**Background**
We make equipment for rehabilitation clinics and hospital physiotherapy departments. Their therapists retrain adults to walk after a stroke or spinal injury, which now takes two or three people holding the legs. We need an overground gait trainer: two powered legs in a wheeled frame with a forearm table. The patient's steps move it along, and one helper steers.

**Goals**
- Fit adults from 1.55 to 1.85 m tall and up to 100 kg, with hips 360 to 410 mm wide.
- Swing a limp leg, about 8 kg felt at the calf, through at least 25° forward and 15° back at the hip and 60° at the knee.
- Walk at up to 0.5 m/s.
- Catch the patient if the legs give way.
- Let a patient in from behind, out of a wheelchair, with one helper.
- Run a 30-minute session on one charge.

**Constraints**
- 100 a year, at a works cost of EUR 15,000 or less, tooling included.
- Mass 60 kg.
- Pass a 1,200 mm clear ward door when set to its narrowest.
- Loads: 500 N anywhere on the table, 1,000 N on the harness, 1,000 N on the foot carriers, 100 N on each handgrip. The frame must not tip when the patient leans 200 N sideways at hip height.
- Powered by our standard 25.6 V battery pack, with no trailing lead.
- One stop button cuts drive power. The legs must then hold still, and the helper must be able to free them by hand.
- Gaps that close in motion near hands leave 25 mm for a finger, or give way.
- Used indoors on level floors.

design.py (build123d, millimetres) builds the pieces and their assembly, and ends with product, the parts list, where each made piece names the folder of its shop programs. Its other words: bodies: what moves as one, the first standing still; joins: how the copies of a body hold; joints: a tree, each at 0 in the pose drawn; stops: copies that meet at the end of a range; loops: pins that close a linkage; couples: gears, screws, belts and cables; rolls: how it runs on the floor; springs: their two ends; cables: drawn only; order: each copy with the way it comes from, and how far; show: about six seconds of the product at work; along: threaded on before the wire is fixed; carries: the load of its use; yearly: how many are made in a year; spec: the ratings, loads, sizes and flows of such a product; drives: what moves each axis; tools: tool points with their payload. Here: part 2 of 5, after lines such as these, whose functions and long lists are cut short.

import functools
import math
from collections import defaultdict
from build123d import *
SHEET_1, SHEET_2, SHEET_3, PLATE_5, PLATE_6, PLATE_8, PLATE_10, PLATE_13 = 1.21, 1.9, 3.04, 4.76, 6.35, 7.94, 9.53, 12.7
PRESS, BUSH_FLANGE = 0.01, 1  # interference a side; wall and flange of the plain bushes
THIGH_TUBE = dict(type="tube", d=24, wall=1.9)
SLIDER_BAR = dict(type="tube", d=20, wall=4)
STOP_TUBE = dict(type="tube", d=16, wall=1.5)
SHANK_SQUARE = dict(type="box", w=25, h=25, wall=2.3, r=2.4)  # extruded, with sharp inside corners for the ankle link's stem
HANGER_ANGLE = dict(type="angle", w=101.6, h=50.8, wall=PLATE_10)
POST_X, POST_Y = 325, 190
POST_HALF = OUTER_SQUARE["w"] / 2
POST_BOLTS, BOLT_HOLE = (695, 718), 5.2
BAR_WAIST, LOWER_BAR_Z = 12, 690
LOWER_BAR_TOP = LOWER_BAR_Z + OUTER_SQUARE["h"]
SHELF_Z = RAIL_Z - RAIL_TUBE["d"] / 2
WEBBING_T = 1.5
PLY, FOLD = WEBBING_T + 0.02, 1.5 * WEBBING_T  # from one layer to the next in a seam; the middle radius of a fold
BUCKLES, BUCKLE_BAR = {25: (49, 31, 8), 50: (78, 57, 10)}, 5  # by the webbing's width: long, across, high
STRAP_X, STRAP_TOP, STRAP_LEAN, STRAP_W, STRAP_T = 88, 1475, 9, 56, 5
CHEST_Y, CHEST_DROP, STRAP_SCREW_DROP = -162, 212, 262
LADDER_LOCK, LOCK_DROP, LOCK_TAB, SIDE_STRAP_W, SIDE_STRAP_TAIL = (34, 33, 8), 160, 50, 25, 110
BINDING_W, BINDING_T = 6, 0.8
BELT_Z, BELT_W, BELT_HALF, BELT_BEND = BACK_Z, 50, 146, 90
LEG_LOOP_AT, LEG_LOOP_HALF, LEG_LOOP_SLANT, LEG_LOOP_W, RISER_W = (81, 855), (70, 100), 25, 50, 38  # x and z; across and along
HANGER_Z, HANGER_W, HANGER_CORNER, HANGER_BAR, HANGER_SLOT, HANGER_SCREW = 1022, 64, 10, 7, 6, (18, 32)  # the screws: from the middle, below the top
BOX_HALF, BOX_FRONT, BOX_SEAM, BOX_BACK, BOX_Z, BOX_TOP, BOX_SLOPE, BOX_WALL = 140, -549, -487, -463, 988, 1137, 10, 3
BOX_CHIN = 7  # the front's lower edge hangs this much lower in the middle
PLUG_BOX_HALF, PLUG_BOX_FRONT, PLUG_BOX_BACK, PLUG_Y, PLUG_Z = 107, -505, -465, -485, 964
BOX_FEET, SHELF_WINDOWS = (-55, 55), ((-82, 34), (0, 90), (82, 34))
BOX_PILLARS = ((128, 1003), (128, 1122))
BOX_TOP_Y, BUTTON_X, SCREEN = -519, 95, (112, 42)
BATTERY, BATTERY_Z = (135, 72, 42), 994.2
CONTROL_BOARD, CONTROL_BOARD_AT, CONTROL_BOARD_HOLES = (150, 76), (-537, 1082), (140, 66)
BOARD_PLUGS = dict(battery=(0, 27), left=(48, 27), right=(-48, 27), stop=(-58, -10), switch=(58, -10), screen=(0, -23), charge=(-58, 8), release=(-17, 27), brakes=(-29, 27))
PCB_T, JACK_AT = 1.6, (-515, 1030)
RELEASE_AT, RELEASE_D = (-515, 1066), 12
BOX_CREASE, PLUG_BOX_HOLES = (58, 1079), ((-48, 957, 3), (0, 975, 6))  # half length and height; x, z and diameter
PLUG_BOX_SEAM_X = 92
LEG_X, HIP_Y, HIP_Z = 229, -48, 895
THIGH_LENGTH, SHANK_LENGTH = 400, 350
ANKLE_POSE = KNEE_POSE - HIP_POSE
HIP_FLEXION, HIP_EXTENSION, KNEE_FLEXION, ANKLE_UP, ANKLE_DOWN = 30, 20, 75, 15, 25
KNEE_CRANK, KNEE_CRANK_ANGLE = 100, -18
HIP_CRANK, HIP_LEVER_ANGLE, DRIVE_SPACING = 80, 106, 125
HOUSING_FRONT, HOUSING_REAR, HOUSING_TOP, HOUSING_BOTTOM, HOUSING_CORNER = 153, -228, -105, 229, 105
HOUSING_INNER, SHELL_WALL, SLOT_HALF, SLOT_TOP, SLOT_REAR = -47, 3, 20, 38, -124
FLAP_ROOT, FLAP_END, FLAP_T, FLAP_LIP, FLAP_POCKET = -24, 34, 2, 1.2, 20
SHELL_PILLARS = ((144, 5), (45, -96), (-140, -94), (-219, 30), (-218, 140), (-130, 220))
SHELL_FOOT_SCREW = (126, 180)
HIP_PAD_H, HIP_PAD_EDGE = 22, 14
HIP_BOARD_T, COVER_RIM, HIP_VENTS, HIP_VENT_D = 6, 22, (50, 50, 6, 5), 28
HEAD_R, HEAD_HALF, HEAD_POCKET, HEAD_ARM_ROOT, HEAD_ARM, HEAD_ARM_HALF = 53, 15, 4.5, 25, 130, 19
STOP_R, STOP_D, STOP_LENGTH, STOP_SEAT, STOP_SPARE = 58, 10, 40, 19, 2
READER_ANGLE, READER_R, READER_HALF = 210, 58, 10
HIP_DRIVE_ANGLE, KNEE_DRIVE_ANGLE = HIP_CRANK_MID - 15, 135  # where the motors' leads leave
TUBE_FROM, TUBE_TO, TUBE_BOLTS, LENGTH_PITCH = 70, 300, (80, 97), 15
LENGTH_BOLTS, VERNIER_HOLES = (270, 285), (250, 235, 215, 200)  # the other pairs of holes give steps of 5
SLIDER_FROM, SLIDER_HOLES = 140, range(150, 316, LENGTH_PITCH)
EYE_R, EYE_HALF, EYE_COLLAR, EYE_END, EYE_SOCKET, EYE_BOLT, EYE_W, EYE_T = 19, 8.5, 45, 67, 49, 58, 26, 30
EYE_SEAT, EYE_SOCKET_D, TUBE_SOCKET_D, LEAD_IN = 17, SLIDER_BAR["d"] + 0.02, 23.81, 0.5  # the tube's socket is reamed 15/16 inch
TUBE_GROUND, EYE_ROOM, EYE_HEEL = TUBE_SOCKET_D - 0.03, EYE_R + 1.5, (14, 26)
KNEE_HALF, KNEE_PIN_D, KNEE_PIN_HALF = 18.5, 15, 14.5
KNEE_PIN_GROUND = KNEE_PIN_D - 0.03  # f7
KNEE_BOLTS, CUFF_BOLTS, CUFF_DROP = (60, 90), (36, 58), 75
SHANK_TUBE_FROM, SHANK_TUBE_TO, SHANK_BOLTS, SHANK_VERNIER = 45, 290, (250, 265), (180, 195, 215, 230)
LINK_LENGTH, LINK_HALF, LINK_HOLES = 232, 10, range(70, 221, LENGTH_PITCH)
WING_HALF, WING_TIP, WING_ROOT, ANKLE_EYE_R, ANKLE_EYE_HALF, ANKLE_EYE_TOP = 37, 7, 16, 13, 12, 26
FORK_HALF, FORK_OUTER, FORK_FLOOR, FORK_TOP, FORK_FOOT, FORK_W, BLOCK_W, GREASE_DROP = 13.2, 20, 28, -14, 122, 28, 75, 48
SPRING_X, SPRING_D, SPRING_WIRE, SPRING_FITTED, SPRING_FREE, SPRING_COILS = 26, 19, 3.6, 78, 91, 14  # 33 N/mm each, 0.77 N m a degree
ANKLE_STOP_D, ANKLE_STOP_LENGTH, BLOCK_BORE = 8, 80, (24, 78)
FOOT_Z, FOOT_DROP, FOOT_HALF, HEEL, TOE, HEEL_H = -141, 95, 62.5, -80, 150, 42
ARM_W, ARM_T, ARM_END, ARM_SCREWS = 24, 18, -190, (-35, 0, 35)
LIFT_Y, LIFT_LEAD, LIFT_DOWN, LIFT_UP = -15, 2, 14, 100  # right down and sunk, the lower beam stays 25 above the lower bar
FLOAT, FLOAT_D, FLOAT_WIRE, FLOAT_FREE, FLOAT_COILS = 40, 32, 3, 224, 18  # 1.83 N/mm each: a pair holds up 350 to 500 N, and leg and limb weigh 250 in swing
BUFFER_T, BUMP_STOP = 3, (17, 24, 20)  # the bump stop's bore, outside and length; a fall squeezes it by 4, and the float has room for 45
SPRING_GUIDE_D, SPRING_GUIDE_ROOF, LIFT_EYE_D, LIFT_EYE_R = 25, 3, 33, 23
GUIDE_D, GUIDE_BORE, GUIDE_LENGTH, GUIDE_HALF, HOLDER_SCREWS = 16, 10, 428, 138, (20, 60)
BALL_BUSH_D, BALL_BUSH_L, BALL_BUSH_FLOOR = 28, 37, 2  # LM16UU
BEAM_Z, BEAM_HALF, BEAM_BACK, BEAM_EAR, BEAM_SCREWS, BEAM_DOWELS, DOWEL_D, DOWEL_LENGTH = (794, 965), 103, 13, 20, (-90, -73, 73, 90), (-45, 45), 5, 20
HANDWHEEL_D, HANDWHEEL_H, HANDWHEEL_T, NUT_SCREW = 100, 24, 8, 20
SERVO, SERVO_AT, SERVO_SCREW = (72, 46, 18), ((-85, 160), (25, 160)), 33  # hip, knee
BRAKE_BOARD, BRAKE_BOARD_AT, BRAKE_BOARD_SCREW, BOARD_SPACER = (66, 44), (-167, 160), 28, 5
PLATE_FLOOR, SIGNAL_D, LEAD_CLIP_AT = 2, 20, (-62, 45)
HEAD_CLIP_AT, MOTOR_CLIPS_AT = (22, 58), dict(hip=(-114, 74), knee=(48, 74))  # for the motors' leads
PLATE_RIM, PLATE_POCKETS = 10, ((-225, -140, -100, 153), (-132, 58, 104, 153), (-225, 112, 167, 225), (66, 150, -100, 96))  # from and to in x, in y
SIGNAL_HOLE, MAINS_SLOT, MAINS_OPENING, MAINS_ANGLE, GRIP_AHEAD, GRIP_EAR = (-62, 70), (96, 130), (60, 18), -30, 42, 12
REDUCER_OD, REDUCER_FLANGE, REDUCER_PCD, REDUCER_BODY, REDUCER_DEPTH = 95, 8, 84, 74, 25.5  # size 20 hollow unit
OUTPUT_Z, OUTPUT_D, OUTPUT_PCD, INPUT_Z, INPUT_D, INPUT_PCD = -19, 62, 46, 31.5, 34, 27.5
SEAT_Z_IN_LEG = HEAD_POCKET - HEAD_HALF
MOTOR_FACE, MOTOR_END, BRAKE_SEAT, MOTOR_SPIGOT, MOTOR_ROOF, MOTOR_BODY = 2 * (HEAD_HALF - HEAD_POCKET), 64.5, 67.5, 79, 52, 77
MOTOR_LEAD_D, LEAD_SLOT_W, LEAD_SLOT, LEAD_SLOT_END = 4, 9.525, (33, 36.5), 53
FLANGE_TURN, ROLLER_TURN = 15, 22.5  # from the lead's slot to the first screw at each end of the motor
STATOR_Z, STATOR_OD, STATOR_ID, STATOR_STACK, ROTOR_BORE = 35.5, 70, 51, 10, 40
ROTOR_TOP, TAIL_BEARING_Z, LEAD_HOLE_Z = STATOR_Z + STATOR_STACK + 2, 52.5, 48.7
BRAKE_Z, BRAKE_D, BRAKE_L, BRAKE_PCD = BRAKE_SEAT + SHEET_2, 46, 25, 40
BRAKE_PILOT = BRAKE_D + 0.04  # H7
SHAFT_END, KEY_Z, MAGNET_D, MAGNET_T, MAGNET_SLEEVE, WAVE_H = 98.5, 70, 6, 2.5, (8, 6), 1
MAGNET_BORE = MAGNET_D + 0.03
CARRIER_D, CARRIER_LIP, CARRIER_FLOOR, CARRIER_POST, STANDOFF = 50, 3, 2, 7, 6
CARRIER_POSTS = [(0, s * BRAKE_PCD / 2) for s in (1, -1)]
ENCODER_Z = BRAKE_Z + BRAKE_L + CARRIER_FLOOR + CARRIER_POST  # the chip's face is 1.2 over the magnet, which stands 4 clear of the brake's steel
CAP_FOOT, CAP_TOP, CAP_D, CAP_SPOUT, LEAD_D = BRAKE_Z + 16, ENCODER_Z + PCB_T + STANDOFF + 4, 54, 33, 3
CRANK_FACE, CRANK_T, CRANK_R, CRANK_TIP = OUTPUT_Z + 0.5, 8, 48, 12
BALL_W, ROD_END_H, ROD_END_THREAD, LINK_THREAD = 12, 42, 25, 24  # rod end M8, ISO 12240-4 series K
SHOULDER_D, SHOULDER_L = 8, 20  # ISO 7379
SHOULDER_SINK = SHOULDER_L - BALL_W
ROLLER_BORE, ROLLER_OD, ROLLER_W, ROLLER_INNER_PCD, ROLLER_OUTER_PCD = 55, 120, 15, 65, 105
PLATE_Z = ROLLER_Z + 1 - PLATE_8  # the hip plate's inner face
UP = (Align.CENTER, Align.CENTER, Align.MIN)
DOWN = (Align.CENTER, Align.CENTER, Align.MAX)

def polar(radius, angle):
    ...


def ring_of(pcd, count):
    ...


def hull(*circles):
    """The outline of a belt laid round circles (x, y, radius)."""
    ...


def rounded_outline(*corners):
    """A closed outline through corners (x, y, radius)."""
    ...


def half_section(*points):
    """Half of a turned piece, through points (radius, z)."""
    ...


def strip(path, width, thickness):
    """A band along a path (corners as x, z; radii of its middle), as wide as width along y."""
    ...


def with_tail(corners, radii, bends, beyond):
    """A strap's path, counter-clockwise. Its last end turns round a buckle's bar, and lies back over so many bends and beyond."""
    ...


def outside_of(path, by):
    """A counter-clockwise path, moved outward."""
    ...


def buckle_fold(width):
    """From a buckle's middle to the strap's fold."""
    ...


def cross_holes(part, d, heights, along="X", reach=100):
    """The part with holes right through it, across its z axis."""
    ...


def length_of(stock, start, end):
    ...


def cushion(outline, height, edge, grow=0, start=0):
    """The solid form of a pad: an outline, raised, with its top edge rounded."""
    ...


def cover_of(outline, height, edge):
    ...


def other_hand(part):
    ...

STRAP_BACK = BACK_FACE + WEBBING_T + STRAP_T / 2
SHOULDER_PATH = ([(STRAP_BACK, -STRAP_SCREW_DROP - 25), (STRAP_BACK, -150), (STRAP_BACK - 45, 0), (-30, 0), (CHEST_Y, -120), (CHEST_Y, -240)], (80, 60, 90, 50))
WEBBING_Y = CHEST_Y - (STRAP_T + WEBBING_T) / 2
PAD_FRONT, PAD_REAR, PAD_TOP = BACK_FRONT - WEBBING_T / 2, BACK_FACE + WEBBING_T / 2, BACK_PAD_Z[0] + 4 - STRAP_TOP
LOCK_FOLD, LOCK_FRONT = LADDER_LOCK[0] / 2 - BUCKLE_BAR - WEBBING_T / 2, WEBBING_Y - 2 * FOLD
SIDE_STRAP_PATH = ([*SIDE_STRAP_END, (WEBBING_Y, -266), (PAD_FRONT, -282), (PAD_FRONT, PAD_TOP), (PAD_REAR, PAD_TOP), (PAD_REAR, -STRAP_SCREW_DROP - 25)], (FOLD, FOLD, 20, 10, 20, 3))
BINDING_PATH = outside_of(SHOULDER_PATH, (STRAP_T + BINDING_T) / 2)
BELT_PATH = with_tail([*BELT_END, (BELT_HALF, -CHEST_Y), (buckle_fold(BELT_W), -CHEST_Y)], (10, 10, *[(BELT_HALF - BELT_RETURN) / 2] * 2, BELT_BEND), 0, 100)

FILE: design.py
CHEST_HALF, CHEST_W = 136, 25
CHEST_PATH = with_tail([(CHEST_HALF, 0), (buckle_fold(CHEST_W), 0)], (), 0, 60)


def make_shoulder_strap():
    with BuildPart() as strap:
        add(strip(SHOULDER_PATH, STRAP_W, STRAP_T))
        with Locations(Location((STRAP_BACK, 0, -STRAP_SCREW_DROP), (0, 90, 0))):
            Cylinder(3, 2 * STRAP_T, mode=Mode.SUBTRACT)
    return strap.part


def make_strap_binding():
    return strip(BINDING_PATH, BINDING_W, BINDING_T)  # only the half on the strap's outer face


def lock_tab_path():
    (*_, crest, bend, _), (*_, radius) = outside_of(SHOULDER_PATH, (STRAP_T + WEBBING_T) / 2)
    up, fold = (Vector(crest) - Vector(bend)).normalized(), LOCK_FOLD - LOCK_DROP
    at = lambda rise, out: tuple(Vector(bend) + up * rise + Vector(-up.Y, up.X) * out)[:2]
    return [at(LOCK_TAB, 0), bend, (WEBBING_Y, fold), (LOCK_FRONT, fold), (LOCK_FRONT, bend[1] + 6), at(LOCK_TAB - SIDE_STRAP_W, PLY), at(LOCK_TAB, PLY)], (radius, FOLD, FOLD, 20, 5)


def make_lock_tab():
    """Folded round the ladder lock's upper bar; both ends are box-stitched to the shoulder strap."""
    return strip(lock_tab_path(), SIDE_STRAP_W, WEBBING_T)


def make_side_strap():
    with BuildPart() as strap:  # under the arm and over the back pad's top to the shoulder strap's screw
        add(strip(SIDE_STRAP_PATH, SIDE_STRAP_W, WEBBING_T))
        with Locations(Location((PAD_REAR, 0, -STRAP_SCREW_DROP), (0, 90, 0))):
            Cylinder(3, 2 * WEBBING_T, mode=Mode.SUBTRACT)
    return strap.part


def make_chest_strap():
    return strip(CHEST_PATH, CHEST_W, WEBBING_T)


def make_waist_belt():
    return strip(BELT_PATH, BELT_W, WEBBING_T)


def leg_loop_path():
    (across, along), flat = LEG_LOOP_HALF, BUCKLES[LEG_LOOP_W][0] / 2 + 6
    half = [(across, -along), (across, along / 2), (flat, along)]
    return with_tail([(-5, along), *[(-x, z) for x, z in half[::-1]], *half, (buckle_fold(LEG_LOOP_W), along)], (8, 60, across, across, 60, 8), 2, 28)


def make_leg_loop():
    """Goes round the top of the thigh, under the buttock and through the groin, and carries the user if the legs give way"""
    return strip(leg_loop_path(), LEG_LOOP_W, WEBBING_T)


def riser_path():
    tip = LEG_X + PLATE_Z - HANGER_ANGLE["w"]
    near, far, top = tip - WEBBING_T / 2, tip + HANGER_BAR + WEBBING_T / 2, HANGER_Z + WEBBING_T / 2
    down = LEG_X + HOUSING_INNER - HIP_PAD_H - WEBBING_T / 2 - PLY - 0.2  # along the hip pad's face
    inside, up = Vector(LEG_LOOP_AT) + Vector(polar(LEG_LOOP_HALF[0] - WEBBING_T, LEG_LOOP_SLANT)), Vector(polar(1, LEG_LOOP_SLANT + 90))
    upper, lower = inside + up * (LEG_LOOP_W / 2 + 4), inside + up * ((down + PLY - inside.X) / up.X)
    over_pad = [(down, HIP_Z - HOUSING_TOP - 8), (far, HANGER_Z - 14), (far, top), (near, top), (near, HANGER_Z - 13), (down - 4, HIP_Z - HOUSING_TOP - 4)]
    return [(down, upper.Y), *over_pad, (upper.X, upper.Y), (lower.X, lower.Y), (down + PLY, upper.Y + 2 * RISER_W)], (10, 3, FOLD, FOLD, 5, 15, 10, FOLD)


def make_riser():
    """A ring through the hanger's slot and round the leg loop; its ends are box-stitched to each other"""
    return strip(riser_path(), RISER_W, WEBBING_T)


# ================================================================ control box
BOX_LID = Location((0, BOX_TOP_Y, BOX_TOP + (BOX_TOP_Y - BOX_FRONT) * math.tan(math.radians(BOX_SLOPE))), (BOX_SLOPE, 0, 0))
BOX_SCREWS = [(s * x, z) for x, z in BOX_PILLARS for s in (1, -1)]
CONTROL_BOARD_SCREWS = [(a * CONTROL_BOARD_HOLES[0] / 2, b * CONTROL_BOARD_HOLES[1] / 2) for a in (1, -1) for b in (1, -1)]
BOX_FLOOR = BOX_Z + BOX_WALL
BATTERY_Y = BOX_FRONT + BOX_WALL + 0.3


def slab(x0, x1, y0, y1, z0, z1):
    return Solid.make_box(x1 - x0, y1 - y0, z1 - z0, Plane((x0, y0, z0)))


def make_control_box():
    inside, wall = BOX_FRONT + BOX_WALL, BOX_WALL
    with BuildPart() as room:
        add(slab(wall - BOX_HALF, BOX_HALF - wall, inside, BOX_SEAM, BOX_FLOOR, BOX_TOP + 30))
        split(bisect_by=Plane(BOX_LID).offset(-wall), keep=Keep.BOTTOM)
    with BuildPart() as box:
        with BuildSketch(Plane.XZ.offset(-BOX_SEAM)):
            with BuildLine():
                ThreePointArc((-BOX_HALF, BOX_Z), (0, BOX_Z - BOX_CHIN), (BOX_HALF, BOX_Z))
                Polyline((BOX_HALF, BOX_Z), (BOX_HALF, BOX_TOP + 30), (-BOX_HALF, BOX_TOP + 30), (-BOX_HALF, BOX_Z))
            make_face()
        extrude(amount=BOX_SEAM - BOX_FRONT)
        fillet(box.edges().filter_by(Axis.Z).group_by(Axis.Y)[0], 6)
        split(bisect_by=Plane(BOX_LID), keep=Keep.BOTTOM)
        fillet(box.faces().sort_by(Axis.Z)[-1].edges().filter_by_position(Axis.Y, BOX_FRONT - 1, BOX_SEAM - 1), 2)
        add(slab(-PLUG_BOX_HALF, PLUG_BOX_HALF, PLUG_BOX_FRONT, PLUG_BOX_BACK, SHELF_Z, BOX_FLOOR))
        add(room.part, mode=Mode.SUBTRACT)
        add(slab(wall - PLUG_BOX_HALF, PLUG_BOX_HALF - wall, PLUG_BOX_FRONT + wall, PLUG_BOX_BACK - wall, SHELF_Z + wall, BOX_FLOOR), mode=Mode.SUBTRACT)
        with Locations(*[(x, PLUG_Y, SHELF_Z) for x in BOX_FEET]):  # bosses for M5 inserts
            Cylinder(8, 11, align=UP)
            Cylinder(3, 11, align=UP, mode=Mode.SUBTRACT)
        half = BATTERY[0] / 2 + 0.3  # the battery's pocket
        add(slab(-half - 2, half + 2, inside, BOX_SEAM, BOX_FLOOR, BATTERY_Z + BATTERY[2] + 2.3))
        add(slab(-half, half, inside, BOX_SEAM, BATTERY_Z, BATTERY_Z + BATTERY[2] + 0.3), mode=Mode.SUBTRACT)
        with Locations(*[Location((x, inside, z), (-90, 0, 0)) for x, z in BOX_SCREWS]):
            Cylinder(5, BOX_SEAM - inside, align=UP)
            with Locations((0, 0, BOX_SEAM - inside)):
                Cylinder(1.4, 14, align=DOWN, mode=Mode.SUBTRACT)
        with Locations(*[Location((x, inside, CONTROL_BOARD_AT[1] + z), (-90, 0, 0)) for x, z in CONTROL_BOARD_SCREWS]):
            Cylinder(3.5, CONTROL_BOARD_AT[0] - inside, align=UP)
            Cylinder(1.15, CONTROL_BOARD_AT[0] - inside, align=UP, mode=Mode.SUBTRACT)
        with Locations(BOX_LID):
            Box(SCREEN[0] - 7.6, SCREEN[1] - 7.6, 10, mode=Mode.SUBTRACT)
            with Locations((-BUTTON_X, 0)):
                Cylinder(8.1, 10, mode=Mode.SUBTRACT)  # 16 mm stop button
            with Locations((BUTTON_X, 0)):
                Box(19.2, 12.9, 10, mode=Mode.SUBTRACT)  # rocker switch
        with Locations(Location((0, PLUG_Y, PLUG_Z), (0, 90, 0))):
            Cylinder(10.1, 2 * PLUG_BOX_HALF + 2, mode=Mode.SUBTRACT)  # GX20 sockets
        with Locations(Location((-BOX_HALF, *JACK_AT), (0, 90, 0))):
            Cylinder(4.1, 10, mode=Mode.SUBTRACT)  # charge socket
        with Locations(Location((-BOX_HALF, *RELEASE_AT), (0, 90, 0))):
            Cylinder(RELEASE_D / 2 + 0.1, 10, mode=Mode.SUBTRACT)  # brake release button
        add(slab(-BOX_CREASE[0], BOX_CREASE[0], BOX_FRONT, BOX_FRONT + 0.8, BOX_CREASE[1], BOX_CREASE[1] + 1.5), mode=Mode.SUBTRACT)
        for x in (-PLUG_BOX_SEAM_X, PLUG_BOX_SEAM_X):
            add(slab(x - 0.6, x + 0.6, PLUG_BOX_FRONT, PLUG_BOX_FRONT + 0.8, SHELF_Z, BOX_Z - BOX_CHIN), mode=Mode.SUBTRACT)
        for x, z, d in PLUG_BOX_HOLES:
            with Locations(Location((x, PLUG_BOX_FRONT, z), (90, 0, 0))):
                Cylinder(d / 2, 8, mode=Mode.SUBTRACT)
        with Locations(*[Location((x, BOX_FRONT + 22 + 6 * i, 1112 - 7 * k), (0, 90, 0)) for x in (-BOX_HALF, BOX_HALF) for i in range(4) for k in range(4)]):
            Cylinder(2, 8, mode=Mode.SUBTRACT)  # vents
    return box.part


def make_box_back():
    top = BOX_TOP + (BOX_SEAM - BOX_FRONT) * math.tan(math.radians(BOX_SLOPE)) - 1
    half, wall = BOX_HALF - 1, BOX_WALL
    with BuildPart() as tray:
        add(slab(-half, half, BOX_SEAM, BOX_BACK, BOX_FLOOR + 0.2, top))
        fillet(tray.faces().sort_by(Axis.Y)[-1].edges(), 4)
        add(slab(wall - half, half - wall, BOX_SEAM, BOX_BACK - wall, BATTERY_Z, top - wall), mode=Mode.SUBTRACT)
        for x in (-40, 40):  # ribs that keep the battery in its pocket
            add(slab(x - 1.5, x + 1.5, BATTERY_Y + BATTERY[1] + 0.2, BOX_BACK - wall, BATTERY_Z, BATTERY_Z + BATTERY[2]))
        with Locations(*[Location((x, BOX_SEAM, z), (-90, 0, 0)) for x, z in BOX_SCREWS]):
            Cylinder(6, BOX_BACK - BOX_SEAM - wall, align=UP)
            Cylinder(2, 10, mode=Mode.SUBTRACT)
            with Locations((0, 0, 3)):
                Cylinder(4, 30, align=UP, mode=Mode.SUBTRACT)
    return tray.part


def make_control_board():
    with BuildPart() as board:
        with BuildSketch():
            RectangleRounded(*CONTROL_BOARD, 2)
        extrude(amount=PCB_T)
        with Locations(*CONTROL_BOARD_SCREWS):
            Hole(1.6)
        with Locations(BOARD_PLUGS["left"], BOARD_PLUGS["right"]):
            with Locations((-8.02, 3.175), (8.02, 3.175)):
                Hole(1.5)  # pegs of a Molex Mega-Fit header
    return board.part


# ================================================================ hip housing and its carriage
HIP_DRIVE_XY = (-DRIVE_SPACING, 0)
BEAM_BOLTS, BEAM_PINS = ({z: [(HIP_Y - LIFT_Y - y, HIP_Z - z - PLATE_13 / 2) for y in places] for z in BEAM_Z} for places in (BEAM_SCREWS, BEAM_DOWELS))
BRAKE_BOARD_BOLTS = [(BRAKE_BOARD_AT[0] + s * BRAKE_BOARD_SCREW, BRAKE_BOARD_AT[1]) for s in (1, -1)]
MOTOR_CLIPS = {name: Pos(*at) * Rot(180, 0, -90) for name, at in MOTOR_CLIPS_AT.items()}  # on the plate's inner face
SERVO_BOLTS = [(x + s * SERVO_SCREW, y) for x, y in SERVO_AT for s in (1, -1)]
CORD_GRIP = Pos(*MAINS_SLOT) * Rot(0, 0, MAINS_ANGLE) * Pos(GRIP_AHEAD, 0)
LEAD_CLIP = Pos(*LEAD_CLIP_AT) * Rot(0, 0, -90)
HANGER_BOLTS = [(s * HANGER_SCREW[0], HIP_Z - HANGER_Z + HANGER_SCREW[1]) for s in (1, -1)]
HOUSING_MID = ((HOUSING_FRONT + HOUSING_REAR) / 2, (HOUSING_TOP + HOUSING_BOTTOM) / 2)


def housing_outline(grow=0, at=HOUSING_MID):
    with BuildSketch() as outline:
        with Locations(at):
            RectangleRounded(HOUSING_FRONT - HOUSING_REAR + 2 * grow, HOUSING_BOTTOM - HOUSING_TOP + 2 * grow, HOUSING_CORNER + grow)
    return outline.face()


@functools.cache
def make_hip_plate_left():
    with BuildPart() as plate:
        extrude(housing_outline(), PLATE_8)
        for place in (Location((0, 0, PLATE_8)), Location((*HIP_DRIVE_XY, PLATE_8), (0, 0, HIP_DRIVE_ANGLE + ROLLER_TURN))):
            with Locations(place):
                CounterBoreHole(43, ROLLER_OD / 2 + 0.02, 1)
                with PolarLocations(ROLLER_OUTER_PCD / 2, 8):
                    Hole(2.5)  # M5
        with Locations(*sum(BEAM_BOLTS.values(), HANGER_BOLTS)):
            Hole(3.3)
        with Locations(*sum(BEAM_PINS.values(), [])):
            Hole(DOWEL_D / 2 - PRESS)
        with Locations(*SHELL_PILLARS, SHELL_FOOT_SCREW):
            Hole(2.1)
        with Locations(*SERVO_BOLTS, *BRAKE_BOARD_BOLTS):
            Hole(1.5)  # M3
        with Locations(*[(clip * Pos(0, GRIP_EAR)).position for clip in (CORD_GRIP, LEAD_CLIP, *MOTOR_CLIPS.values())]):
            Hole(2)  # M4
        with BuildSketch(Plane.XY.offset(PLATE_8)):  # the plate stays whole round the bearings, the beams and the screws
            for x0, x1, y0, y1 in PLATE_POCKETS:
                with Locations(((x0 + x1) / 2, (y0 + y1) / 2)):
                    Rectangle(x1 - x0, y1 - y0)
            add(housing_outline(-PLATE_RIM), mode=Mode.INTERSECT)
            with Locations(HIP_DRIVE_XY):
                Circle(ROLLER_OD / 2 + 5, mode=Mode.SUBTRACT)
            with Locations(*SHELL_PILLARS):
                Circle(7, mode=Mode.SUBTRACT)
            for amount in (-10, 10):  # rounds the corners
                offset(amount=amount)
            with Locations(SIGNAL_HOLE):
                Circle(SIGNAL_D / 2 + 5)
        extrude(amount=PLATE_FLOOR - PLATE_8, mode=Mode.SUBTRACT)
        with BuildSketch():
            with Locations(SIGNAL_HOLE):
                Circle(SIGNAL_D / 2 + 0.1)
            with Locations(MAINS_SLOT):
                SlotOverall(*MAINS_OPENING, rotation=MAINS_ANGLE)
        extrude(amount=PLATE_8, mode=Mode.SUBTRACT)
    return plate.part


def make_hip_plate_right():
    return other_hand(make_hip_plate_left())


def lower_front(z0, z1, gap=0):
    """The part of the housing in which the thigh swings."""
    return slab(SLOT_REAR + gap, HOUSING_FRONT + 5, SLOT_TOP + gap, HOUSING_BOTTOM + 5, z0, z1)


def front_wall(outer, inner, top, half):
    """A layer of the housing's front wall over the slot, between two depths."""
    with BuildPart() as layer:
        extrude(housing_outline(-outer), half, both=True)
        extrude(housing_outline(-inner), half, both=True, mode=Mode.SUBTRACT)
        add(slab(0, HOUSING_FRONT + 5, top, FLAP_ROOT, -half, half), mode=Mode.INTERSECT)
    return layer.part


@functools.cache
def make_hip_shell_left():
    rim = HOUSING_INNER + SHELL_WALL
    with BuildPart() as shell:
        extrude(Plane.XY.offset(rim) * housing_outline(), PLATE_Z - rim)
        extrude(Plane.XY.offset(rim) * housing_outline(-SHELL_WALL), PLATE_Z - rim, mode=Mode.SUBTRACT)
        add(lower_front(rim, SLOT_HALF), mode=Mode.SUBTRACT)
        add(slab(-HANGER_W / 2 - 0.5, HANGER_W / 2 + 0.5, HOUSING_TOP, HOUSING_TOP + SHELL_WALL, PLATE_Z - HANGER_ANGLE["wall"] - 0.5, PLATE_Z), mode=Mode.SUBTRACT)
        add(front_wall(0, 2 * FLAP_LIP + FLAP_T + 1, FLAP_ROOT - FLAP_POCKET - 3, SLOT_HALF + 3))
        with Locations(*[(x, y, rim) for x, y in SHELL_PILLARS]):
            Cylinder(7, PLATE_Z - rim, align=UP)
            Cylinder(1.4, 14, align=UP, mode=Mode.SUBTRACT)
        with Locations((*SHELL_FOOT_SCREW, PLATE_Z)):
            Cylinder(7, 18, align=DOWN)
        with Locations(*[(x, y, PLATE_Z) for x, y in (*SHELL_PILLARS, SHELL_FOOT_SCREW)]):
            Cylinder(1.4, 14, align=DOWN, mode=Mode.SUBTRACT)
        add(slab(0, HOUSING_FRONT + 5, FLAP_ROOT, SLOT_TOP, -SLOT_HALF, SLOT_HALF), mode=Mode.SUBTRACT)
        add(front_wall(FLAP_LIP, FLAP_LIP + FLAP_T + 0.3, FLAP_ROOT - FLAP_POCKET, SLOT_HALF), mode=Mode.SUBTRACT)  # the flap's pocket
    return shell.part


def make_hip_shell_right():
    return other_hand(make_hip_shell_left())


# The flap's own x is forward and its z is down, from the centre of the housing's upper front corner.
FLAP_R = HOUSING_CORNER - FLAP_LIP - FLAP_T / 2
FLAP_ARC = math.degrees(math.asin((FLAP_POCKET - FLAP_ROOT - 1) / FLAP_R))
FLAP_PATH = ([(FLAP_R, FLAP_END), (FLAP_R, -FLAP_R * math.tan(math.radians(FLAP_ARC / 2))), polar(FLAP_R, -FLAP_ARC)], FLAP_R)


def make_slot_flap():
    """Gives way to a finger that the front rod pushes against it."""
    return strip(FLAP_PATH, 2 * SLOT_HALF - 1, FLAP_T)


@functools.cache
def make_hip_cover_left():
    rim = HOUSING_INNER + SHELL_WALL
    with BuildPart() as lip:
        extrude(Plane.XY.offset(rim) * housing_outline(), -SLOT_HALF - rim)
        extrude(Plane.XY.offset(rim) * housing_outline(-SHELL_WALL), -SLOT_HALF - rim, mode=Mode.SUBTRACT)
        add(lower_front(rim, 0, 0.5), mode=Mode.INTERSECT)
    with BuildPart() as cover:
        extrude(Plane.XY.offset(HOUSING_INNER) * housing_outline(), SHELL_WALL)
        chamfer(cover.edges().group_by(Axis.Z)[0], 1.5)
        extrude(Plane.XY.offset(HOUSING_INNER) * housing_outline(-COVER_RIM), SHELL_WALL, mode=Mode.SUBTRACT)  # the pad's board closes it
        add(lip.part)
        with Locations(*SHELL_PILLARS):
            Hole(2)
    return cover.part


def make_hip_cover_right():
    return other_hand(make_hip_cover_left())


def hip_pad_outline(grow=0):
    return housing_outline(grow - 3, (0, 0))


def make_hip_pad_board():
    with BuildPart() as board:  # carries the user's sideways lean clear of the cranks
        extrude(Pos(*HOUSING_MID) * hip_pad_outline(), HIP_BOARD_T / 2, both=True)
        with Locations(*SHELL_PILLARS):
            Hole(9)  # notches for the cover's screws
        with Locations(HOUSING_MID):
            with GridLocations(*HIP_VENTS):
                Hole(HIP_VENT_D / 2)
    return board.part


def make_hip_pad_foam():
    return cushion(hip_pad_outline, HIP_PAD_H, HIP_PAD_EDGE, start=HIP_BOARD_T)


def make_hip_pad_cover():
    return cover_of(hip_pad_outline, HIP_PAD_H, HIP_PAD_EDGE)


HANGER_SLOT_X, HANGER_SLOT_RUN, HANGER_EDGE = HANGER_ANGLE["w"] - HANGER_BAR - HANGER_SLOT / 2, RISER_W, FOLD - WEBBING_T / 2


def make_hanger():
    reach, drop, wall = HANGER_ANGLE["w"], HANGER_ANGLE["h"], HANGER_ANGLE["wall"]
    with BuildPart() as hanger:  # x runs inward over the housing and y down the hip plate; it ends 14 behind the hip pad's face
        with BuildSketch():
            Polygon((0, 0), (reach, 0), (reach, wall), (wall, wall), (wall, drop), (0, drop), align=None)
        extrude(amount=HANGER_W / 2, both=True)
        fillet(hanger.edges().filter_by(Axis.Y).group_by(Axis.X)[-1], HANGER_CORNER)
        with BuildSketch(Plane.XZ):
            with Locations((HANGER_SLOT_X, 0)):
                SlotCenterToCenter(HANGER_SLOT_RUN, HANGER_SLOT, rotation=90)
        extrude(amount=-wall, mode=Mode.SUBTRACT)
        fillet(hanger.faces().sort_by(Axis.Y)[0].edges().filter_by_position(Axis.X, 1, reach + 1), HANGER_EDGE)  # the riser lies over these edges
        with Locations(*[Location((0, HANGER_SCREW[1], s * HANGER_SCREW[0]), (0, 90, 0)) for s in (1, -1)]):
            Cylinder(3, wall, align=UP, mode=Mode.SUBTRACT)  # M6
    return hanger.part


def make_brake_board():
    with BuildPart() as board:
        with BuildSketch():
            RectangleRounded(*BRAKE_BOARD, 2)
        extrude(amount=PCB_T)
        with Locations((-BRAKE_BOARD_SCREW, 0), (BRAKE_BOARD_SCREW, 0)):
            Hole(1.6)
    return board.part


BEAM_REACH = POST_X - LEG_X - PLATE_Z - PLATE_8  # from the hip plate to the guide shafts
BALL_BUSH_SEAT = BALL_BUSH_D + 0.02  # H7


def make_carriage_beam():
    """The face on the hip plate and both bushes' seats are milled in one set-up"""
    end, out = GUIDE_HALF + BEAM_EAR, BEAM_REACH + BEAM_EAR
    half = [(0, BEAM_HALF, 0), (BEAM_REACH - 14, end, 19), (out, end, 19), (out, GUIDE_HALF - 13, 19), (BEAM_REACH - 15, 100, 20), (BEAM_BACK, 75, 20)]
    shafts = [(BEAM_REACH, s * GUIDE_HALF) for s in (1, -1)]
    with BuildPart() as beam:  # x is outward from the hip plate
        extrude(rounded_outline(*half, *[(x, -y, r) for x, y, r in half[::-1]]), PLATE_13)
        with Locations(*[(*at, PLATE_13) for at in shafts]):
            CounterBoreHole(GUIDE_D / 2 + 1, BALL_BUSH_SEAT / 2, PLATE_13 - BALL_BUSH_FLOOR)
        chamfer(beam.edges().filter_by(GeomType.CIRCLE).filter_by(lambda e: abs(e.radius - BALL_BUSH_SEAT / 2) < 0.001).group_by(Axis.Z)[-1], LEAD_IN)
        for places, r in ((BEAM_SCREWS, 3), (BEAM_DOWELS, DOWEL_D / 2 + PRESS)):  # M6, and a slip fit for the dowels
            with Locations(*[Location((0, y, PLATE_13 / 2), (0, 90, 0)) for y in places]):
                Cylinder(r, BEAM_REACH, align=UP, mode=Mode.SUBTRACT)
    return beam.part


# The lead screw carries the lift beam, and two springs on this carry the leg by its upper beam, so that the hip can sink in each step.
LIFT_BEAM_Z = BEAM_Z[0] + PLATE_13 + BUFFER_T
FLOAT_SEAT = BEAM_Z[0] + BALL_BUSH_FLOOR + BALL_BUSH_L + 1 + SPRING_GUIDE_ROOF
FLOAT_FITTED = BEAM_Z[1] - FLOAT_SEAT
BUMP_SEAT = FLOAT_FITTED - FLOAT - BUMP_STOP[2]
GUIDE_ENDS = [(0, -GUIDE_HALF), (0, GUIDE_HALF)]


def make_lift_beam():
    with BuildPart() as beam:  # x is outward; 80 MPa a kN at the middle, and a fall into the loops peaks at 1.9 kN at most
        with BuildSketch() as outline:
            add(hull((5, 0, 21), *[(0, s * (GUIDE_HALF - 10), 6) for s in (1, -1)]))
            with Locations(*GUIDE_ENDS):
                Circle(LIFT_EYE_R)
            fillet(outline.vertices().filter_by(lambda v: GUIDE_HALF - 25 < abs(v.Y) < GUIDE_HALF - 10), 10)
        extrude(amount=PLATE_13)
        Hole(5)
        with Locations(*GUIDE_ENDS):
            Hole(LIFT_EYE_D / 2)
    return beam.part


def make_spring_guide():
    bore, r, cup, spigot, hat = GUIDE_D / 2 + 0.3, SPRING_GUIDE_D / 2, BALL_BUSH_D / 2 + 0.5, LIFT_EYE_D / 2 - 0.2, FLOAT_D / 2 + 2.5
    beam = LIFT_BEAM_Z + PLATE_13 - FLOAT_SEAT
    with BuildPart() as guide:  # z = 0 is the spring's seat; it stands in the lift beam's eye, over the lower bush, and carries the bump stop
        revolve(half_section((bore, -SPRING_GUIDE_ROOF), (cup, -SPRING_GUIDE_ROOF), (cup, beam - 6), (spigot - 0.5, beam - 6), (spigot, beam - 5), (spigot, beam), (hat, beam), (hat, -1), (hat - 1, 0), (r, 0), (r, BUMP_SEAT - 1), (r - 0.4, BUMP_SEAT), (bore, BUMP_SEAT)), Axis.Z)
    return guide.part


def make_float_spring():
    with BuildPart() as spring:
        Cylinder(FLOAT_D / 2, FLOAT_FITTED, align=UP)
        Hole(FLOAT_D / 2 - FLOAT_WIRE)
    return spring.part


def make_float_buffer():
    with BuildPart() as buffer:  # under the lift beam's eye, round the lower bush
        Cylinder(BEAM_EAR, BUFFER_T, align=DOWN)
        Hole(BALL_BUSH_D / 2 + 1)
    return buffer.part


def make_lift_stop():
    return length_of(STOP_TUBE, LOWER_BAR_TOP + LIFT_NUT_H, LIFT_SHOULDER - LIFT_DOWN)  # round the lead screw, on its nut


HANDWHEEL_TOP = LOWER_BAR_Z - LIFT_UP


def make_handwheel():
    r = HANDWHEEL_D / 2
    with BuildPart() as wheel:
        revolve(half_section((4, 0.5), (4.5, 0), (r - 1.5, 0), (r, 1.5), (r, HANDWHEEL_T - 1.5), (r - 1.5, HANDWHEEL_T), (14, HANDWHEEL_T), (14, HANDWHEEL_H - 1), (13, HANDWHEEL_H), (4.5, HANDWHEEL_H), (4, HANDWHEEL_H - 0.5)), Axis.Z)
        with Locations((0, 0, HANDWHEEL_T)):
            with PolarLocations(31, 6, start_angle=30):
                Hole(10)
        with Locations(Location((0, 0, 17), (0, 90, 0))):
            Cylinder(2.5, 15, align=UP, mode=Mode.SUBTRACT)  # M5 set screw, on the lead screw's flat
    return wheel.part

# ================================================================ drive module
def make_motor_housing():
    flange, pilot, stack_end = MOTOR_FACE + 9, REDUCER_DEPTH + 1.5, STATOR_Z + STATOR_STACK
    body, rim, spigot, bore = MOTOR_BODY / 2, REDUCER_OD / 2, ROLLER_BORE / 2 - 0.01, STATOR_OD / 2 + 0.03
    brake = BRAKE_PILOT / 2  # centres the friction plate and the brake
    seat, shoulder = 9.51, TAIL_BEARING_Z + 5 + WAVE_H  # the tail bearing's outer ring slides here, against a wave washer
    with BuildPart() as housing:
        revolve(half_section((REDUCER_BODY / 2 + 0.5, MOTOR_FACE), (rim - 0.5, MOTOR_FACE), (rim, MOTOR_FACE + 0.5), (rim, flange - 0.5), (rim - 0.5, flange), (body, flange), (body, MOTOR_END - 0.5), (body - 0.5, MOTOR_END),
                             (spigot, MOTOR_END), (spigot, MOTOR_SPIGOT - 0.5), (spigot - 0.5, MOTOR_SPIGOT), (brake + 0.5, MOTOR_SPIGOT), (brake, MOTOR_SPIGOT - 0.5), (brake, BRAKE_SEAT),
                             (8, BRAKE_SEAT), (8, shoulder), (seat, shoulder), (seat, MOTOR_ROOF + 0.5), (10, MOTOR_ROOF),
                             (bore - 1, MOTOR_ROOF), (bore - 1, stack_end), (bore, stack_end), (bore, pilot + 0.5), (bore + 0.5, pilot), (REDUCER_BODY / 2 + 0.01, pilot), (REDUCER_BODY / 2 + 0.01, MOTOR_FACE + 0.5)), Axis.Z)
        with Locations((0, 0, flange)):
            with PolarLocations(REDUCER_PCD / 2, 12, start_angle=FLANGE_TURN):
                Hole(1.5, 9)  # M3
        with Locations((0, 0, MOTOR_END)):
            with PolarLocations(ROLLER_INNER_PCD / 2, 8, start_angle=ROLLER_TURN):
                Hole(2.5, 10)  # M5
        with Locations((0, 0, BRAKE_SEAT)):
            with PolarLocations(BRAKE_PCD / 2, 3):
                Hole(1.5, 9)  # M3
        with BuildSketch(Plane.XY.offset(MOTOR_FACE)):  # the motor's lead slides along this as the stator goes in
            with Locations((sum(LEAD_SLOT) / 2, 0)):
                SlotCenterToCenter(LEAD_SLOT[1] - LEAD_SLOT[0], LEAD_SLOT_W)
        extrude(amount=LEAD_SLOT_END - MOTOR_FACE, mode=Mode.SUBTRACT)
    return housing.part


def make_lead_bush():
    """Threaded on the motor's lead, it follows the stator into the housing's slot and closes it; the lead leaves by a rounded mouth."""
    r, hole = LEAD_SLOT_W / 2 - 0.1, MOTOR_LEAD_D / 2 + 0.15
    with BuildPart() as bush:
        with BuildSketch(Plane.XY.offset(LEAD_SLOT_END)):
            with Locations((sum(LEAD_SLOT) / 2, 0)):
                SlotCenterToCenter(LEAD_SLOT[1] - LEAD_SLOT[0], 2 * r)
            Circle(STATOR_OD / 2 + 0.2, mode=Mode.SUBTRACT)
        extrude(amount=REDUCER_DEPTH + 1.5 - LEAD_SLOT_END)
        with BuildSketch(Plane.XY.offset(LEAD_HOLE_Z)):
            add(rounded_outline((STATOR_OD / 2 - 1, 0, 0), (STATOR_OD / 2 - 1, hole, 0), (LEAD_SLOT[1] + r - 1.5, hole, 3), (LEAD_SLOT[1] + r + 0.5, hole + 1.2, 0), (LEAD_SLOT[1] + r + 0.5, 0, 0)))
        revolve(axis=Axis((0, 0, LEAD_HOLE_Z), (1, 0, 0)), mode=Mode.SUBTRACT)
    return bush.part


def make_rotor_shaft():
    foot, seat, journal = INPUT_Z - 2, ROTOR_BORE / 2 - 0.02, TAIL_BEARING_Z + 5.5
    with BuildPart() as shaft:
        revolve(half_section((0, INPUT_Z), (INPUT_D / 2 + 0.01, INPUT_Z), (INPUT_D / 2 + 0.01, foot + 0.4), (INPUT_D / 2 + 0.4, foot), (22, foot), (22, STATOR_Z - 2), (seat, STATOR_Z - 2), (seat, ROTOR_TOP - 0.5), (seat - 0.5, ROTOR_TOP),
                             (6.2, ROTOR_TOP), (6.2, TAIL_BEARING_Z), (5 + PRESS / 2, TAIL_BEARING_Z), (5 + PRESS / 2, journal), (4.7, journal + 0.5), (4.7, BRAKE_Z - 0.4), (2.99, BRAKE_Z - 0.4), (2.99, SHAFT_END - 0.3), (2.7, SHAFT_END), (0, SHAFT_END)), Axis.Z)
        with Locations((0, 0, ROTOR_TOP)):
            with PolarLocations(INPUT_PCD / 2, 6):
                Hole(1.7, ROTOR_TOP - INPUT_Z)
        with BuildSketch(Plane.YZ.offset(1.8)):  # seat of a DIN 6885 key, 2 x 2 x 8
            with Locations((0, KEY_Z + 4)):
                SlotOverall(8, 2 - 2 * PRESS, rotation=90)
        extrude(amount=2, mode=Mode.SUBTRACT)
    return shaft.part


def make_friction_plate():
    with BuildPart() as plate:
        Cylinder(BRAKE_D / 2 - 0.1, SHEET_2, align=UP)
        Hole(6)
        with PolarLocations(BRAKE_PCD / 2, 3):
            Hole(1.7)
    return plate.part


def make_magnet_sleeve():
    outside, length = MAGNET_SLEEVE
    with BuildPart() as sleeve:  # centres the magnet on the shaft's end, once the brake is on
        Cylinder(outside / 2, length, align=DOWN)
        Hole(MAGNET_BORE / 2)
    return sleeve.part


def make_encoder_carrier():
    """Its lip centres it on the brake, and the brake's screws bear on its floor; z = 0 lies on the brake."""
    with BuildPart() as carrier:
        with Locations((0, 0, CARRIER_FLOOR)):
            Cylinder(CARRIER_D / 2, CARRIER_FLOOR + CARRIER_LIP, align=DOWN)
            with Locations(*CARRIER_POSTS):
                Cylinder(3.5, CARRIER_POST, align=UP)
        Cylinder(BRAKE_PILOT / 2, CARRIER_LIP, align=DOWN, mode=Mode.SUBTRACT)
        chamfer(carrier.edges().group_by(Axis.Z)[0].sort_by(SortBy.RADIUS)[0], LEAD_IN)
        Hole(6)
        with PolarLocations(BRAKE_PCD / 2, 3, start_angle=180):
            Hole(1.7)
        with Locations(*CARRIER_POSTS):
            Hole(1.5)  # M3
    return carrier.part


def make_encoder_board():
    with BuildPart() as board:
        Cylinder(CARRIER_D / 2, PCB_T, align=UP)
        with Locations(*CARRIER_POSTS):
            Hole(1.6)
    return board.part


def make_encoder_cap():
    with BuildPart() as cap:  # covers the board; its spout, along x, grips the brake's and the encoder's leads
        with Locations((0, 0, CAP_FOOT)):
            Cylinder(CAP_D / 2, CAP_TOP - CAP_FOOT, align=UP)
        add(slab(0, CAP_SPOUT, -1.5 * LEAD_D, 1.5 * LEAD_D, CAP_FOOT, CAP_TOP))
        with Locations((0, 0, CAP_FOOT)):
            Cylinder(CARRIER_D / 2 + 0.3, CAP_TOP - CAP_FOOT - 2, align=UP, mode=Mode.SUBTRACT)
        add(slab(0, CAP_SPOUT, -LEAD_D / 2, LEAD_D / 2, CAP_FOOT, ENCODER_Z), mode=Mode.SUBTRACT)
        with Locations((0, 0, CAP_TOP)):
            with Locations(*CARRIER_POSTS):
                Cylinder(3.5, CAP_TOP - ENCODER_Z - PCB_T - STANDOFF, align=DOWN)
                Hole(1.7)
    return cap.part


def make_drive_disc():
    with BuildPart() as disc:
        Cylinder(ROLLER_OD / 2, PLATE_10, align=UP)
        Hole(ROLLER_BORE / 2 + 0.02)
        chamfer(disc.edges().filter_by(GeomType.CIRCLE), 0.5)
        with Locations(*ring_of(ROLLER_INNER_PCD, 8), *ring_of(ROLLER_OUTER_PCD, 8)):
            Hole(2.75)
    return disc.part


def stop_angle(crank):
    """How far from a crank's middle line a stop pin stands when it touches the flank."""
    return math.degrees(math.acos((CRANK_R - CRANK_TIP) / crank) - math.acos((CRANK_R + STOP_D / 2) / STOP_R))


def reader_screws(angle):
    return [(Rot(0, 0, angle) * Pos(READER_R, s * READER_HALF)).position for s in (1, -1)]


KNEE_STOPS = (KNEE_CRANK_ANGLE - STOP_SPARE - stop_angle(KNEE_CRANK), KNEE_CRANK_ANGLE + KNEE_FLEXION + STOP_SPARE + stop_angle(KNEE_CRANK))
HIP_STOPS = tuple(s * ((HIP_FLEXION + HIP_EXTENSION) / 2 + STOP_SPARE + stop_angle(HIP_CRANK)) for s in (-1, 1))
HIP_LEVER = polar(HIP_CRANK, HIP_LEVER_ANGLE)


def drive_mount(stops, reader, *more):
    """The ring that takes a reducer from inside and a motor housing from outside, with lobes for stop pins and the encoder's reader."""
    pins, screws = [polar(STOP_R, a) for a in stops], [(p.X, p.Y) for p in reader_screws(reader)]
    with BuildPart() as mount:
        extrude(hull((0, 0, HEAD_R), *[(*p, 9) for p in pins], *[(*p, 7) for p in screws], *more), HEAD_HALF, both=True)
        Hole(REDUCER_BODY / 2 + 0.01)
        with Locations((0, 0, HEAD_HALF), (0, 0, -HEAD_HALF)):
            Cylinder(REDUCER_OD / 2 + 0.5, 2 * HEAD_POCKET, mode=Mode.SUBTRACT)
        chamfer(mount.edges().filter_by(GeomType.CIRCLE).filter_by(lambda e: abs(e.radius - REDUCER_BODY / 2) < 0.1), 0.5)
        with PolarLocations(REDUCER_PCD / 2, 12, start_angle=reader):
            Hole(1.7)
        with Locations(*[(*p, -HEAD_HALF) for p in pins]):
            Cylinder(STOP_D / 2 - PRESS, STOP_SEAT + 1, align=UP, mode=Mode.SUBTRACT)
        with Locations(*[(*p, -HEAD_HALF) for p in screws]):
            Cylinder(1.5, 9, align=UP, mode=Mode.SUBTRACT)  # M3
    return mount.part


def shoulder_seat():
    """A reamed seat for a shoulder screw's shoulder, with its M6 thread behind, from z = 0 down."""
    r, depth = SHOULDER_D / 2, SHOULDER_SINK + 1
    return Solid.revolve(half_section((0, 0), (r, 0), (r, -depth), (3, -depth - 0.6), (3, -depth - 15), (0, -depth - 15)), 360, Axis.Z)


def make_drive_ring():
    with BuildPart() as mount:
        add(drive_mount(HIP_STOPS, 180))
        add(ring(REDUCER_OD + 1, 4 * HEAD_R, HEAD_HALF, STOP_SEAT + 1 - HEAD_HALF), mode=Mode.SUBTRACT)  # the lobes end behind the stop pins
    return mount.part


@functools.cache
def make_thigh_head_left():
    with BuildPart() as head:
        add(drive_mount(KNEE_STOPS, READER_ANGLE, (*HIP_LEVER, 12), *[(s * (HEAD_ARM_HALF - 4), HEAD_ARM - 4, 4) for s in (1, -1)]))
        add(slab(-2 * HEAD_R, 2 * HEAD_R, -2 * HEAD_R, HEAD_ARM_ROOT, HEAD_HALF - HEAD_POCKET, HEAD_HALF), mode=Mode.SUBTRACT)
        with Locations((*HIP_LEVER, -HEAD_HALF)):
            Cylinder(7, 1, align=DOWN)
        add(Location((*HIP_LEVER, -HEAD_HALF - 1), (180, 0, 0)) * shoulder_seat(), mode=Mode.SUBTRACT)
        with Locations(Location((0, HEAD_ARM, 0), (-90, 0, 0))):
            CounterSinkHole(TUBE_SOCKET_D / 2, TUBE_SOCKET_D / 2 + LEAD_IN, HEAD_ARM - TUBE_FROM, counter_sink_angle=90)
        with Locations(*[(0, y) for y in TUBE_BOLTS]):
            Hole(BOLT_HOLE / 2)
        with Locations((HEAD_CLIP_AT[0], HEAD_CLIP_AT[1] + GRIP_EAR, HEAD_HALF)):
            Hole(2, 11)  # M4, for the clip of the motor's lead
    return head.part


def make_thigh_head_right():
    return other_hand(make_thigh_head_left())


def crank(length, boss):
    """z = 0 is the face toward the reducer."""
    with BuildPart() as arm:
        extrude(hull((0, 0, CRANK_R), (length, 0, CRANK_TIP)), -CRANK_T)
        CounterBoreHole(16, OUTPUT_D / 2 + 0.02, CRANK_FACE - OUTPUT_Z)
        with PolarLocations(OUTPUT_PCD / 2, 8):
            Hole(2.25)
        with Locations((length, 0)):
            Cylinder(9, boss, align=UP)
    return arm.part


KNEE_BOSS = -BALL_W / 2 - SEAT_Z_IN_LEG - CRANK_FACE


def make_knee_crank():
    with BuildPart() as arm:
        add(crank(KNEE_CRANK, KNEE_BOSS))
        add(Pos(KNEE_CRANK, 0, KNEE_BOSS) * shoulder_seat(), mode=Mode.SUBTRACT)
    return arm.part


def make_hip_crank():
    with BuildPart() as arm:
        add(crank(HIP_CRANK, 1))
        with Locations((HIP_CRANK, 0)):
            Hole(SHOULDER_D / 2)  # H7
    return arm.part


NUT_M8 = 4  # ISO 4035
ROD_END_NUT = ROD_END_H - ROD_END_THREAD + 1  # from the ball's centre to its lock nut


def make_hip_link():
    half = DRIVE_SPACING / 2 - ROD_END_NUT - NUT_M8
    with BuildPart() as link:
        Cylinder(6, 2 * half)
        chamfer(link.edges().filter_by(GeomType.CIRCLE), 0.4)
        with Locations((0, 0, half), Location((0, 0, -half), (180, 0, 0))):
            Hole(4, LINK_THREAD)  # M8
    return link.part


# ================================================================ thigh, knee and shank; a link's own z runs down it and its x is outward
def make_rod_tube():
    return cross_holes(length_of(THIGH_TUBE, TUBE_FROM, TUBE_TO), BOLT_HOLE, (*TUBE_BOLTS, *LENGTH_BOLTS, *VERNIER_HOLES))


def make_thigh_tube():
    with BuildPart() as tube:  # ground where it goes into the thigh head
        add(make_rod_tube())
        add(ring(TUBE_GROUND, THIGH_TUBE["d"] + 1, HEAD_ARM + 1 - TUBE_FROM, TUBE_FROM), mode=Mode.SUBTRACT)
    return tube.part


def make_thigh_slider():
    return cross_holes(length_of(SLIDER_BAR, SLIDER_FROM, THIGH_LENGTH - EYE_SOCKET), BOLT_HOLE, (*SLIDER_HOLES, THIGH_LENGTH - EYE_BOLT))


def make_rod_plug():
    top, end, r = ROD_END_NUT + NUT_M8, TUBE_BOLTS[1] + 8, THIGH_TUBE["d"] / 2
    with BuildPart() as plug:
        revolve(half_section((0, top), (7.5, top), (r, top + 20), (r, TUBE_FROM), (10, TUBE_FROM), (10, end - 1), (9, end), (0, end)), Axis.Z)
        with Locations((0, 0, top)):
            Cylinder(4, LINK_THREAD, align=UP, mode=Mode.SUBTRACT)  # M8
    return cross_holes(plug.part, BOLT_HOLE, TUBE_BOLTS)


def make_link_eye(*heel):
    with BuildPart() as eye:  # x runs up the link
        extrude(hull((0, 0, EYE_R), *[(EYE_COLLAR + 4, s * (EYE_W / 2 - 2), 2) for s in (1, -1)], *heel), EYE_HALF, both=True)
        extrude(rounded_outline((EYE_COLLAR, -EYE_W / 2, 0), (EYE_END, -EYE_W / 2, 3), (EYE_END, EYE_W / 2, 3), (EYE_COLLAR, EYE_W / 2, 0)), EYE_T / 2, both=True)
        Hole(EYE_SEAT / 2)  # H7, for two flanged bushes 15 x 17 x 9
        chamfer(eye.edges().filter_by(GeomType.CIRCLE).filter_by(lambda e: abs(e.radius - EYE_SEAT / 2) < 0.1), BUSH_FLANGE)
        with Locations(Location((EYE_END, 0, 0), (0, 90, 0))):
            CounterSinkHole(EYE_SOCKET_D / 2, EYE_SOCKET_D / 2 + LEAD_IN, EYE_END - EYE_SOCKET, counter_sink_angle=90)
        with Locations((EYE_BOLT, 0)):
            Hole(BOLT_HOLE / 2)
    return eye.part


def make_knee_eye():
    """Its heel meets the floor of the knee shells' slot at a straight knee, however the two rods are set"""
    heel = [(Rot(0, 0, 90 + KNEE_CRANK_ANGLE) * Pos(reach, EYE_ROOM - 4)).position for reach in EYE_HEEL]
    return make_link_eye(*[(p.X, p.Y, 4) for p in heel])


def make_knee_pin(stock=0):
    r, z = KNEE_PIN_GROUND / 2 + stock, KNEE_PIN_HALF
    with BuildPart() as pin:  # M6 right through
        revolve(half_section((3, -z), (r - 0.5, -z), (r, 0.5 - z), (r, z - 0.5), (r - 0.5, z), (3, z)), Axis.Z)
    return pin.part


ROD_PIN = polar(KNEE_CRANK, KNEE_CRANK_ANGLE)
KNEE_SHELL_BOLTS = [*[(0, y) for y in KNEE_BOLTS], *[(x, CUFF_DROP) for x in CUFF_BOLTS]]
KNEE_EDGE = 3


@functools.cache
def make_knee_shell_a():
    scoop = (Rot(0, 0, KNEE_CRANK_ANGLE) * Pos(KNEE_CRANK / 2, -40)).position
    pins, slot = [(0, 0), ROD_PIN], EYE_HALF + BUSH_FLANGE + 0.1
    with BuildSketch() as outline:
        add(hull((0, 0, 26), (*ROD_PIN, 24), (75, 8, 58), (35, 55, 50), (0, 85, 22)))
        with Locations(scoop):
            Circle(30, mode=Mode.SUBTRACT)  # the rod's collar swings in here
        fillet(outline.vertices().filter_by(lambda v: abs((Vector(v) - scoop).length - 30) < 0.01), 8)
    with BuildPart() as shell:  # z = 0 is the face on which the two halves meet
        extrude(outline.sketch, KNEE_HALF)
        fillet(shell.edges().group_by(Axis.Z)[-1], KNEE_EDGE)
        with BuildSketch():  # the eyes' slot
            add(hull(*[(*p, EYE_ROOM) for p in pins]))
            Polygon((-40, 20), (-10, 17), (140, -22), (140, -80), (-40, -80), align=None)
            with Locations((45, 14)):
                Circle(19)  # opens into the pocket, and leaves no thin wall
        extrude(amount=slot, mode=Mode.SUBTRACT)
        extrude(hull((31, 29, 12), (62, 14, 12), (101, 12, 27), (95, 35, 21), (82, 54, 12), (31, 52, 12)), KNEE_HALF - 3, mode=Mode.SUBTRACT)
        extrude(hull((27, 93, 8), (44, 92, 7), (56, 90, 5.5)), KNEE_HALF - 3, mode=Mode.SUBTRACT)
        with BuildSketch():  # the shank tube's seat
            with Locations((0, SHANK_TUBE_FROM - 8)):
                RectangleRounded(2 * POST_HALF + 0.5, 100, 6, align=(Align.CENTER, Align.MIN))
        extrude(amount=POST_HALF, mode=Mode.SUBTRACT)
        with Locations(*pins):
            Cylinder(KNEE_PIN_D / 2, KNEE_PIN_HALF, align=UP, mode=Mode.SUBTRACT)
        chamfer(shell.edges().filter_by(GeomType.CIRCLE).filter_by(lambda e: abs(e.radius - KNEE_PIN_D / 2) < 0.01 and e.center().Z < slot + 0.1), 0.4)
        with Locations(*pins):
            Hole(3.3)
        with Locations(*KNEE_SHELL_BOLTS):
            Hole(BOLT_HOLE / 2)
    return shell.part


def make_knee_shell_b():
    return other_hand(make_knee_shell_a())


def make_shank_tube():
    return cross_holes(length_of(SHANK_SQUARE, SHANK_TUBE_FROM, SHANK_TUBE_TO), BOLT_HOLE, (*KNEE_BOLTS, *SHANK_BOLTS, *SHANK_VERNIER))


# ================================================================ ankle and foot; x is forward and z is up
def make_ankle_link():
    lean, r = Rot(0, ANKLE_POSE, 0), ANKLE_EYE_R
    stem = lambda x, z, r: ((lean * Pos(x, 0, z)).position.X, (lean * Pos(x, 0, z)).position.Z, r)
    wing = [(r, -r, 9.5), (r, 0, 3.3), (WING_HALF, 0, 1), (WING_HALF, WING_TIP, 3)]  # the springs bear level with the pivot
    side = lambda s, top, corner: [*[(s * x, z, r) for x, z, r in wing], stem(s * LINK_HALF, WING_ROOT, 6), stem(s * LINK_HALF, top, corner)]
    outline = lambda top, corner: Plane.XZ * rounded_outline(*side(1, top, corner), *side(-1, top, corner)[::-1])
    with BuildPart() as link:
        extrude(outline(LINK_LENGTH, 2), LINK_HALF, both=True)
        extrude(outline(ANKLE_EYE_TOP, 0), ANKLE_EYE_HALF, both=True)
        with Locations(Location((0, 0, 0), (90, 0, 0))):
            Hole(EYE_SEAT / 2)  # H7, for two flanged bushes 15 x 17 x 9
        chamfer(link.edges().filter_by(GeomType.CIRCLE).filter_by(lambda e: abs(e.radius - EYE_SEAT / 2) < 0.01), BUSH_FLANGE)
        with Locations(*[lean * Location((0, 0, z), (90, 0, 0)) for z in LINK_HOLES]):
            Hole(BOLT_HOLE / 2)
    return link.part


# A pin inside each spring guides it and stops its wing: x, and how far its top lies below the pivot.
ANKLE_STOPS = [(s * SPRING_X, round((SPRING_X + ANKLE_STOP_D / 2 - 0.28) * math.tan(math.radians(swing)), 2)) for s, swing in ((1, ANKLE_UP - ANKLE_POSE), (-1, ANKLE_DOWN + ANKLE_POSE))]


@functools.cache
def make_ankle_block_left():
    step, under, inner, r = FOOT_Z + FOOT_HALF + 8, FOOT_DROP + ARM_T, -FORK_OUTER, 7.5
    arm = rounded_outline((FORK_FLOOR, inner + 3, 0), (FORK_FLOOR, inner, 0), (FOOT_DROP - 10, inner, 10), (FOOT_DROP - 10, step, 2), (FOOT_DROP, step, r), (FOOT_DROP, ARM_END, 2), (under, ARM_END, 4), (under, step, 20), (FORK_FOOT, step + 20, 20), (FORK_FOOT, inner + 3, 0))
    fork = rounded_outline((FORK_FOOT, inner, 0), (FORK_FOOT, FORK_OUTER, 12), (FORK_TOP, FORK_OUTER, 3), (FORK_TOP, FORK_HALF, 1), (FORK_FLOOR, FORK_HALF, r), (FORK_FLOOR, -FORK_HALF, r), (FORK_TOP, -FORK_HALF, 1), (FORK_TOP, inner, 3))
    barrel = rounded_outline((FORK_FOOT, -FORK_HALF, 3), (FORK_FOOT, FORK_OUTER, 12), (FORK_FLOOR, FORK_OUTER, 8), (FORK_FLOOR, -FORK_HALF, 2))
    with BuildPart() as block:  # in the leg's frame
        for outline, width in ((barrel, BLOCK_W), (fork, FORK_W), (arm, ARM_W)):
            extrude(Plane.YZ * outline, width / 2, both=True)
        Hole(KNEE_PIN_D / 2)  # H7
        for x, top in ANKLE_STOPS:
            with Locations(Location((x, 0, 0), (-90, 0, 0))):
                Cylinder(SPRING_D / 2 + 0.5, SPRING_FITTED, align=UP, mode=Mode.SUBTRACT)
                Cylinder(ANKLE_STOP_D / 2 - PRESS, top + ANKLE_STOP_LENGTH, align=UP, mode=Mode.SUBTRACT)
        with Locations(Location((0, FORK_FOOT, -4.5), (90, 0, 0))):
            Cylinder(BLOCK_BORE[0] / 2, BLOCK_BORE[1], align=UP, mode=Mode.SUBTRACT)  # lightens it
        with Locations((-SPRING_X, GREASE_DROP, FORK_OUTER)):
            Cylinder(2.5, FORK_OUTER, align=DOWN, mode=Mode.SUBTRACT)  # M5; the heel spring is greased here
        with Locations(*[Location((0, FOOT_DROP, FOOT_Z + z), (90, 0, 0)) for z in ARM_SCREWS]):
            Hole(3, ARM_T)  # M6
    return block.part


def make_ankle_block_right():
    return other_hand(make_ankle_block_left())


ANKLE_PIN_THREAD = 18
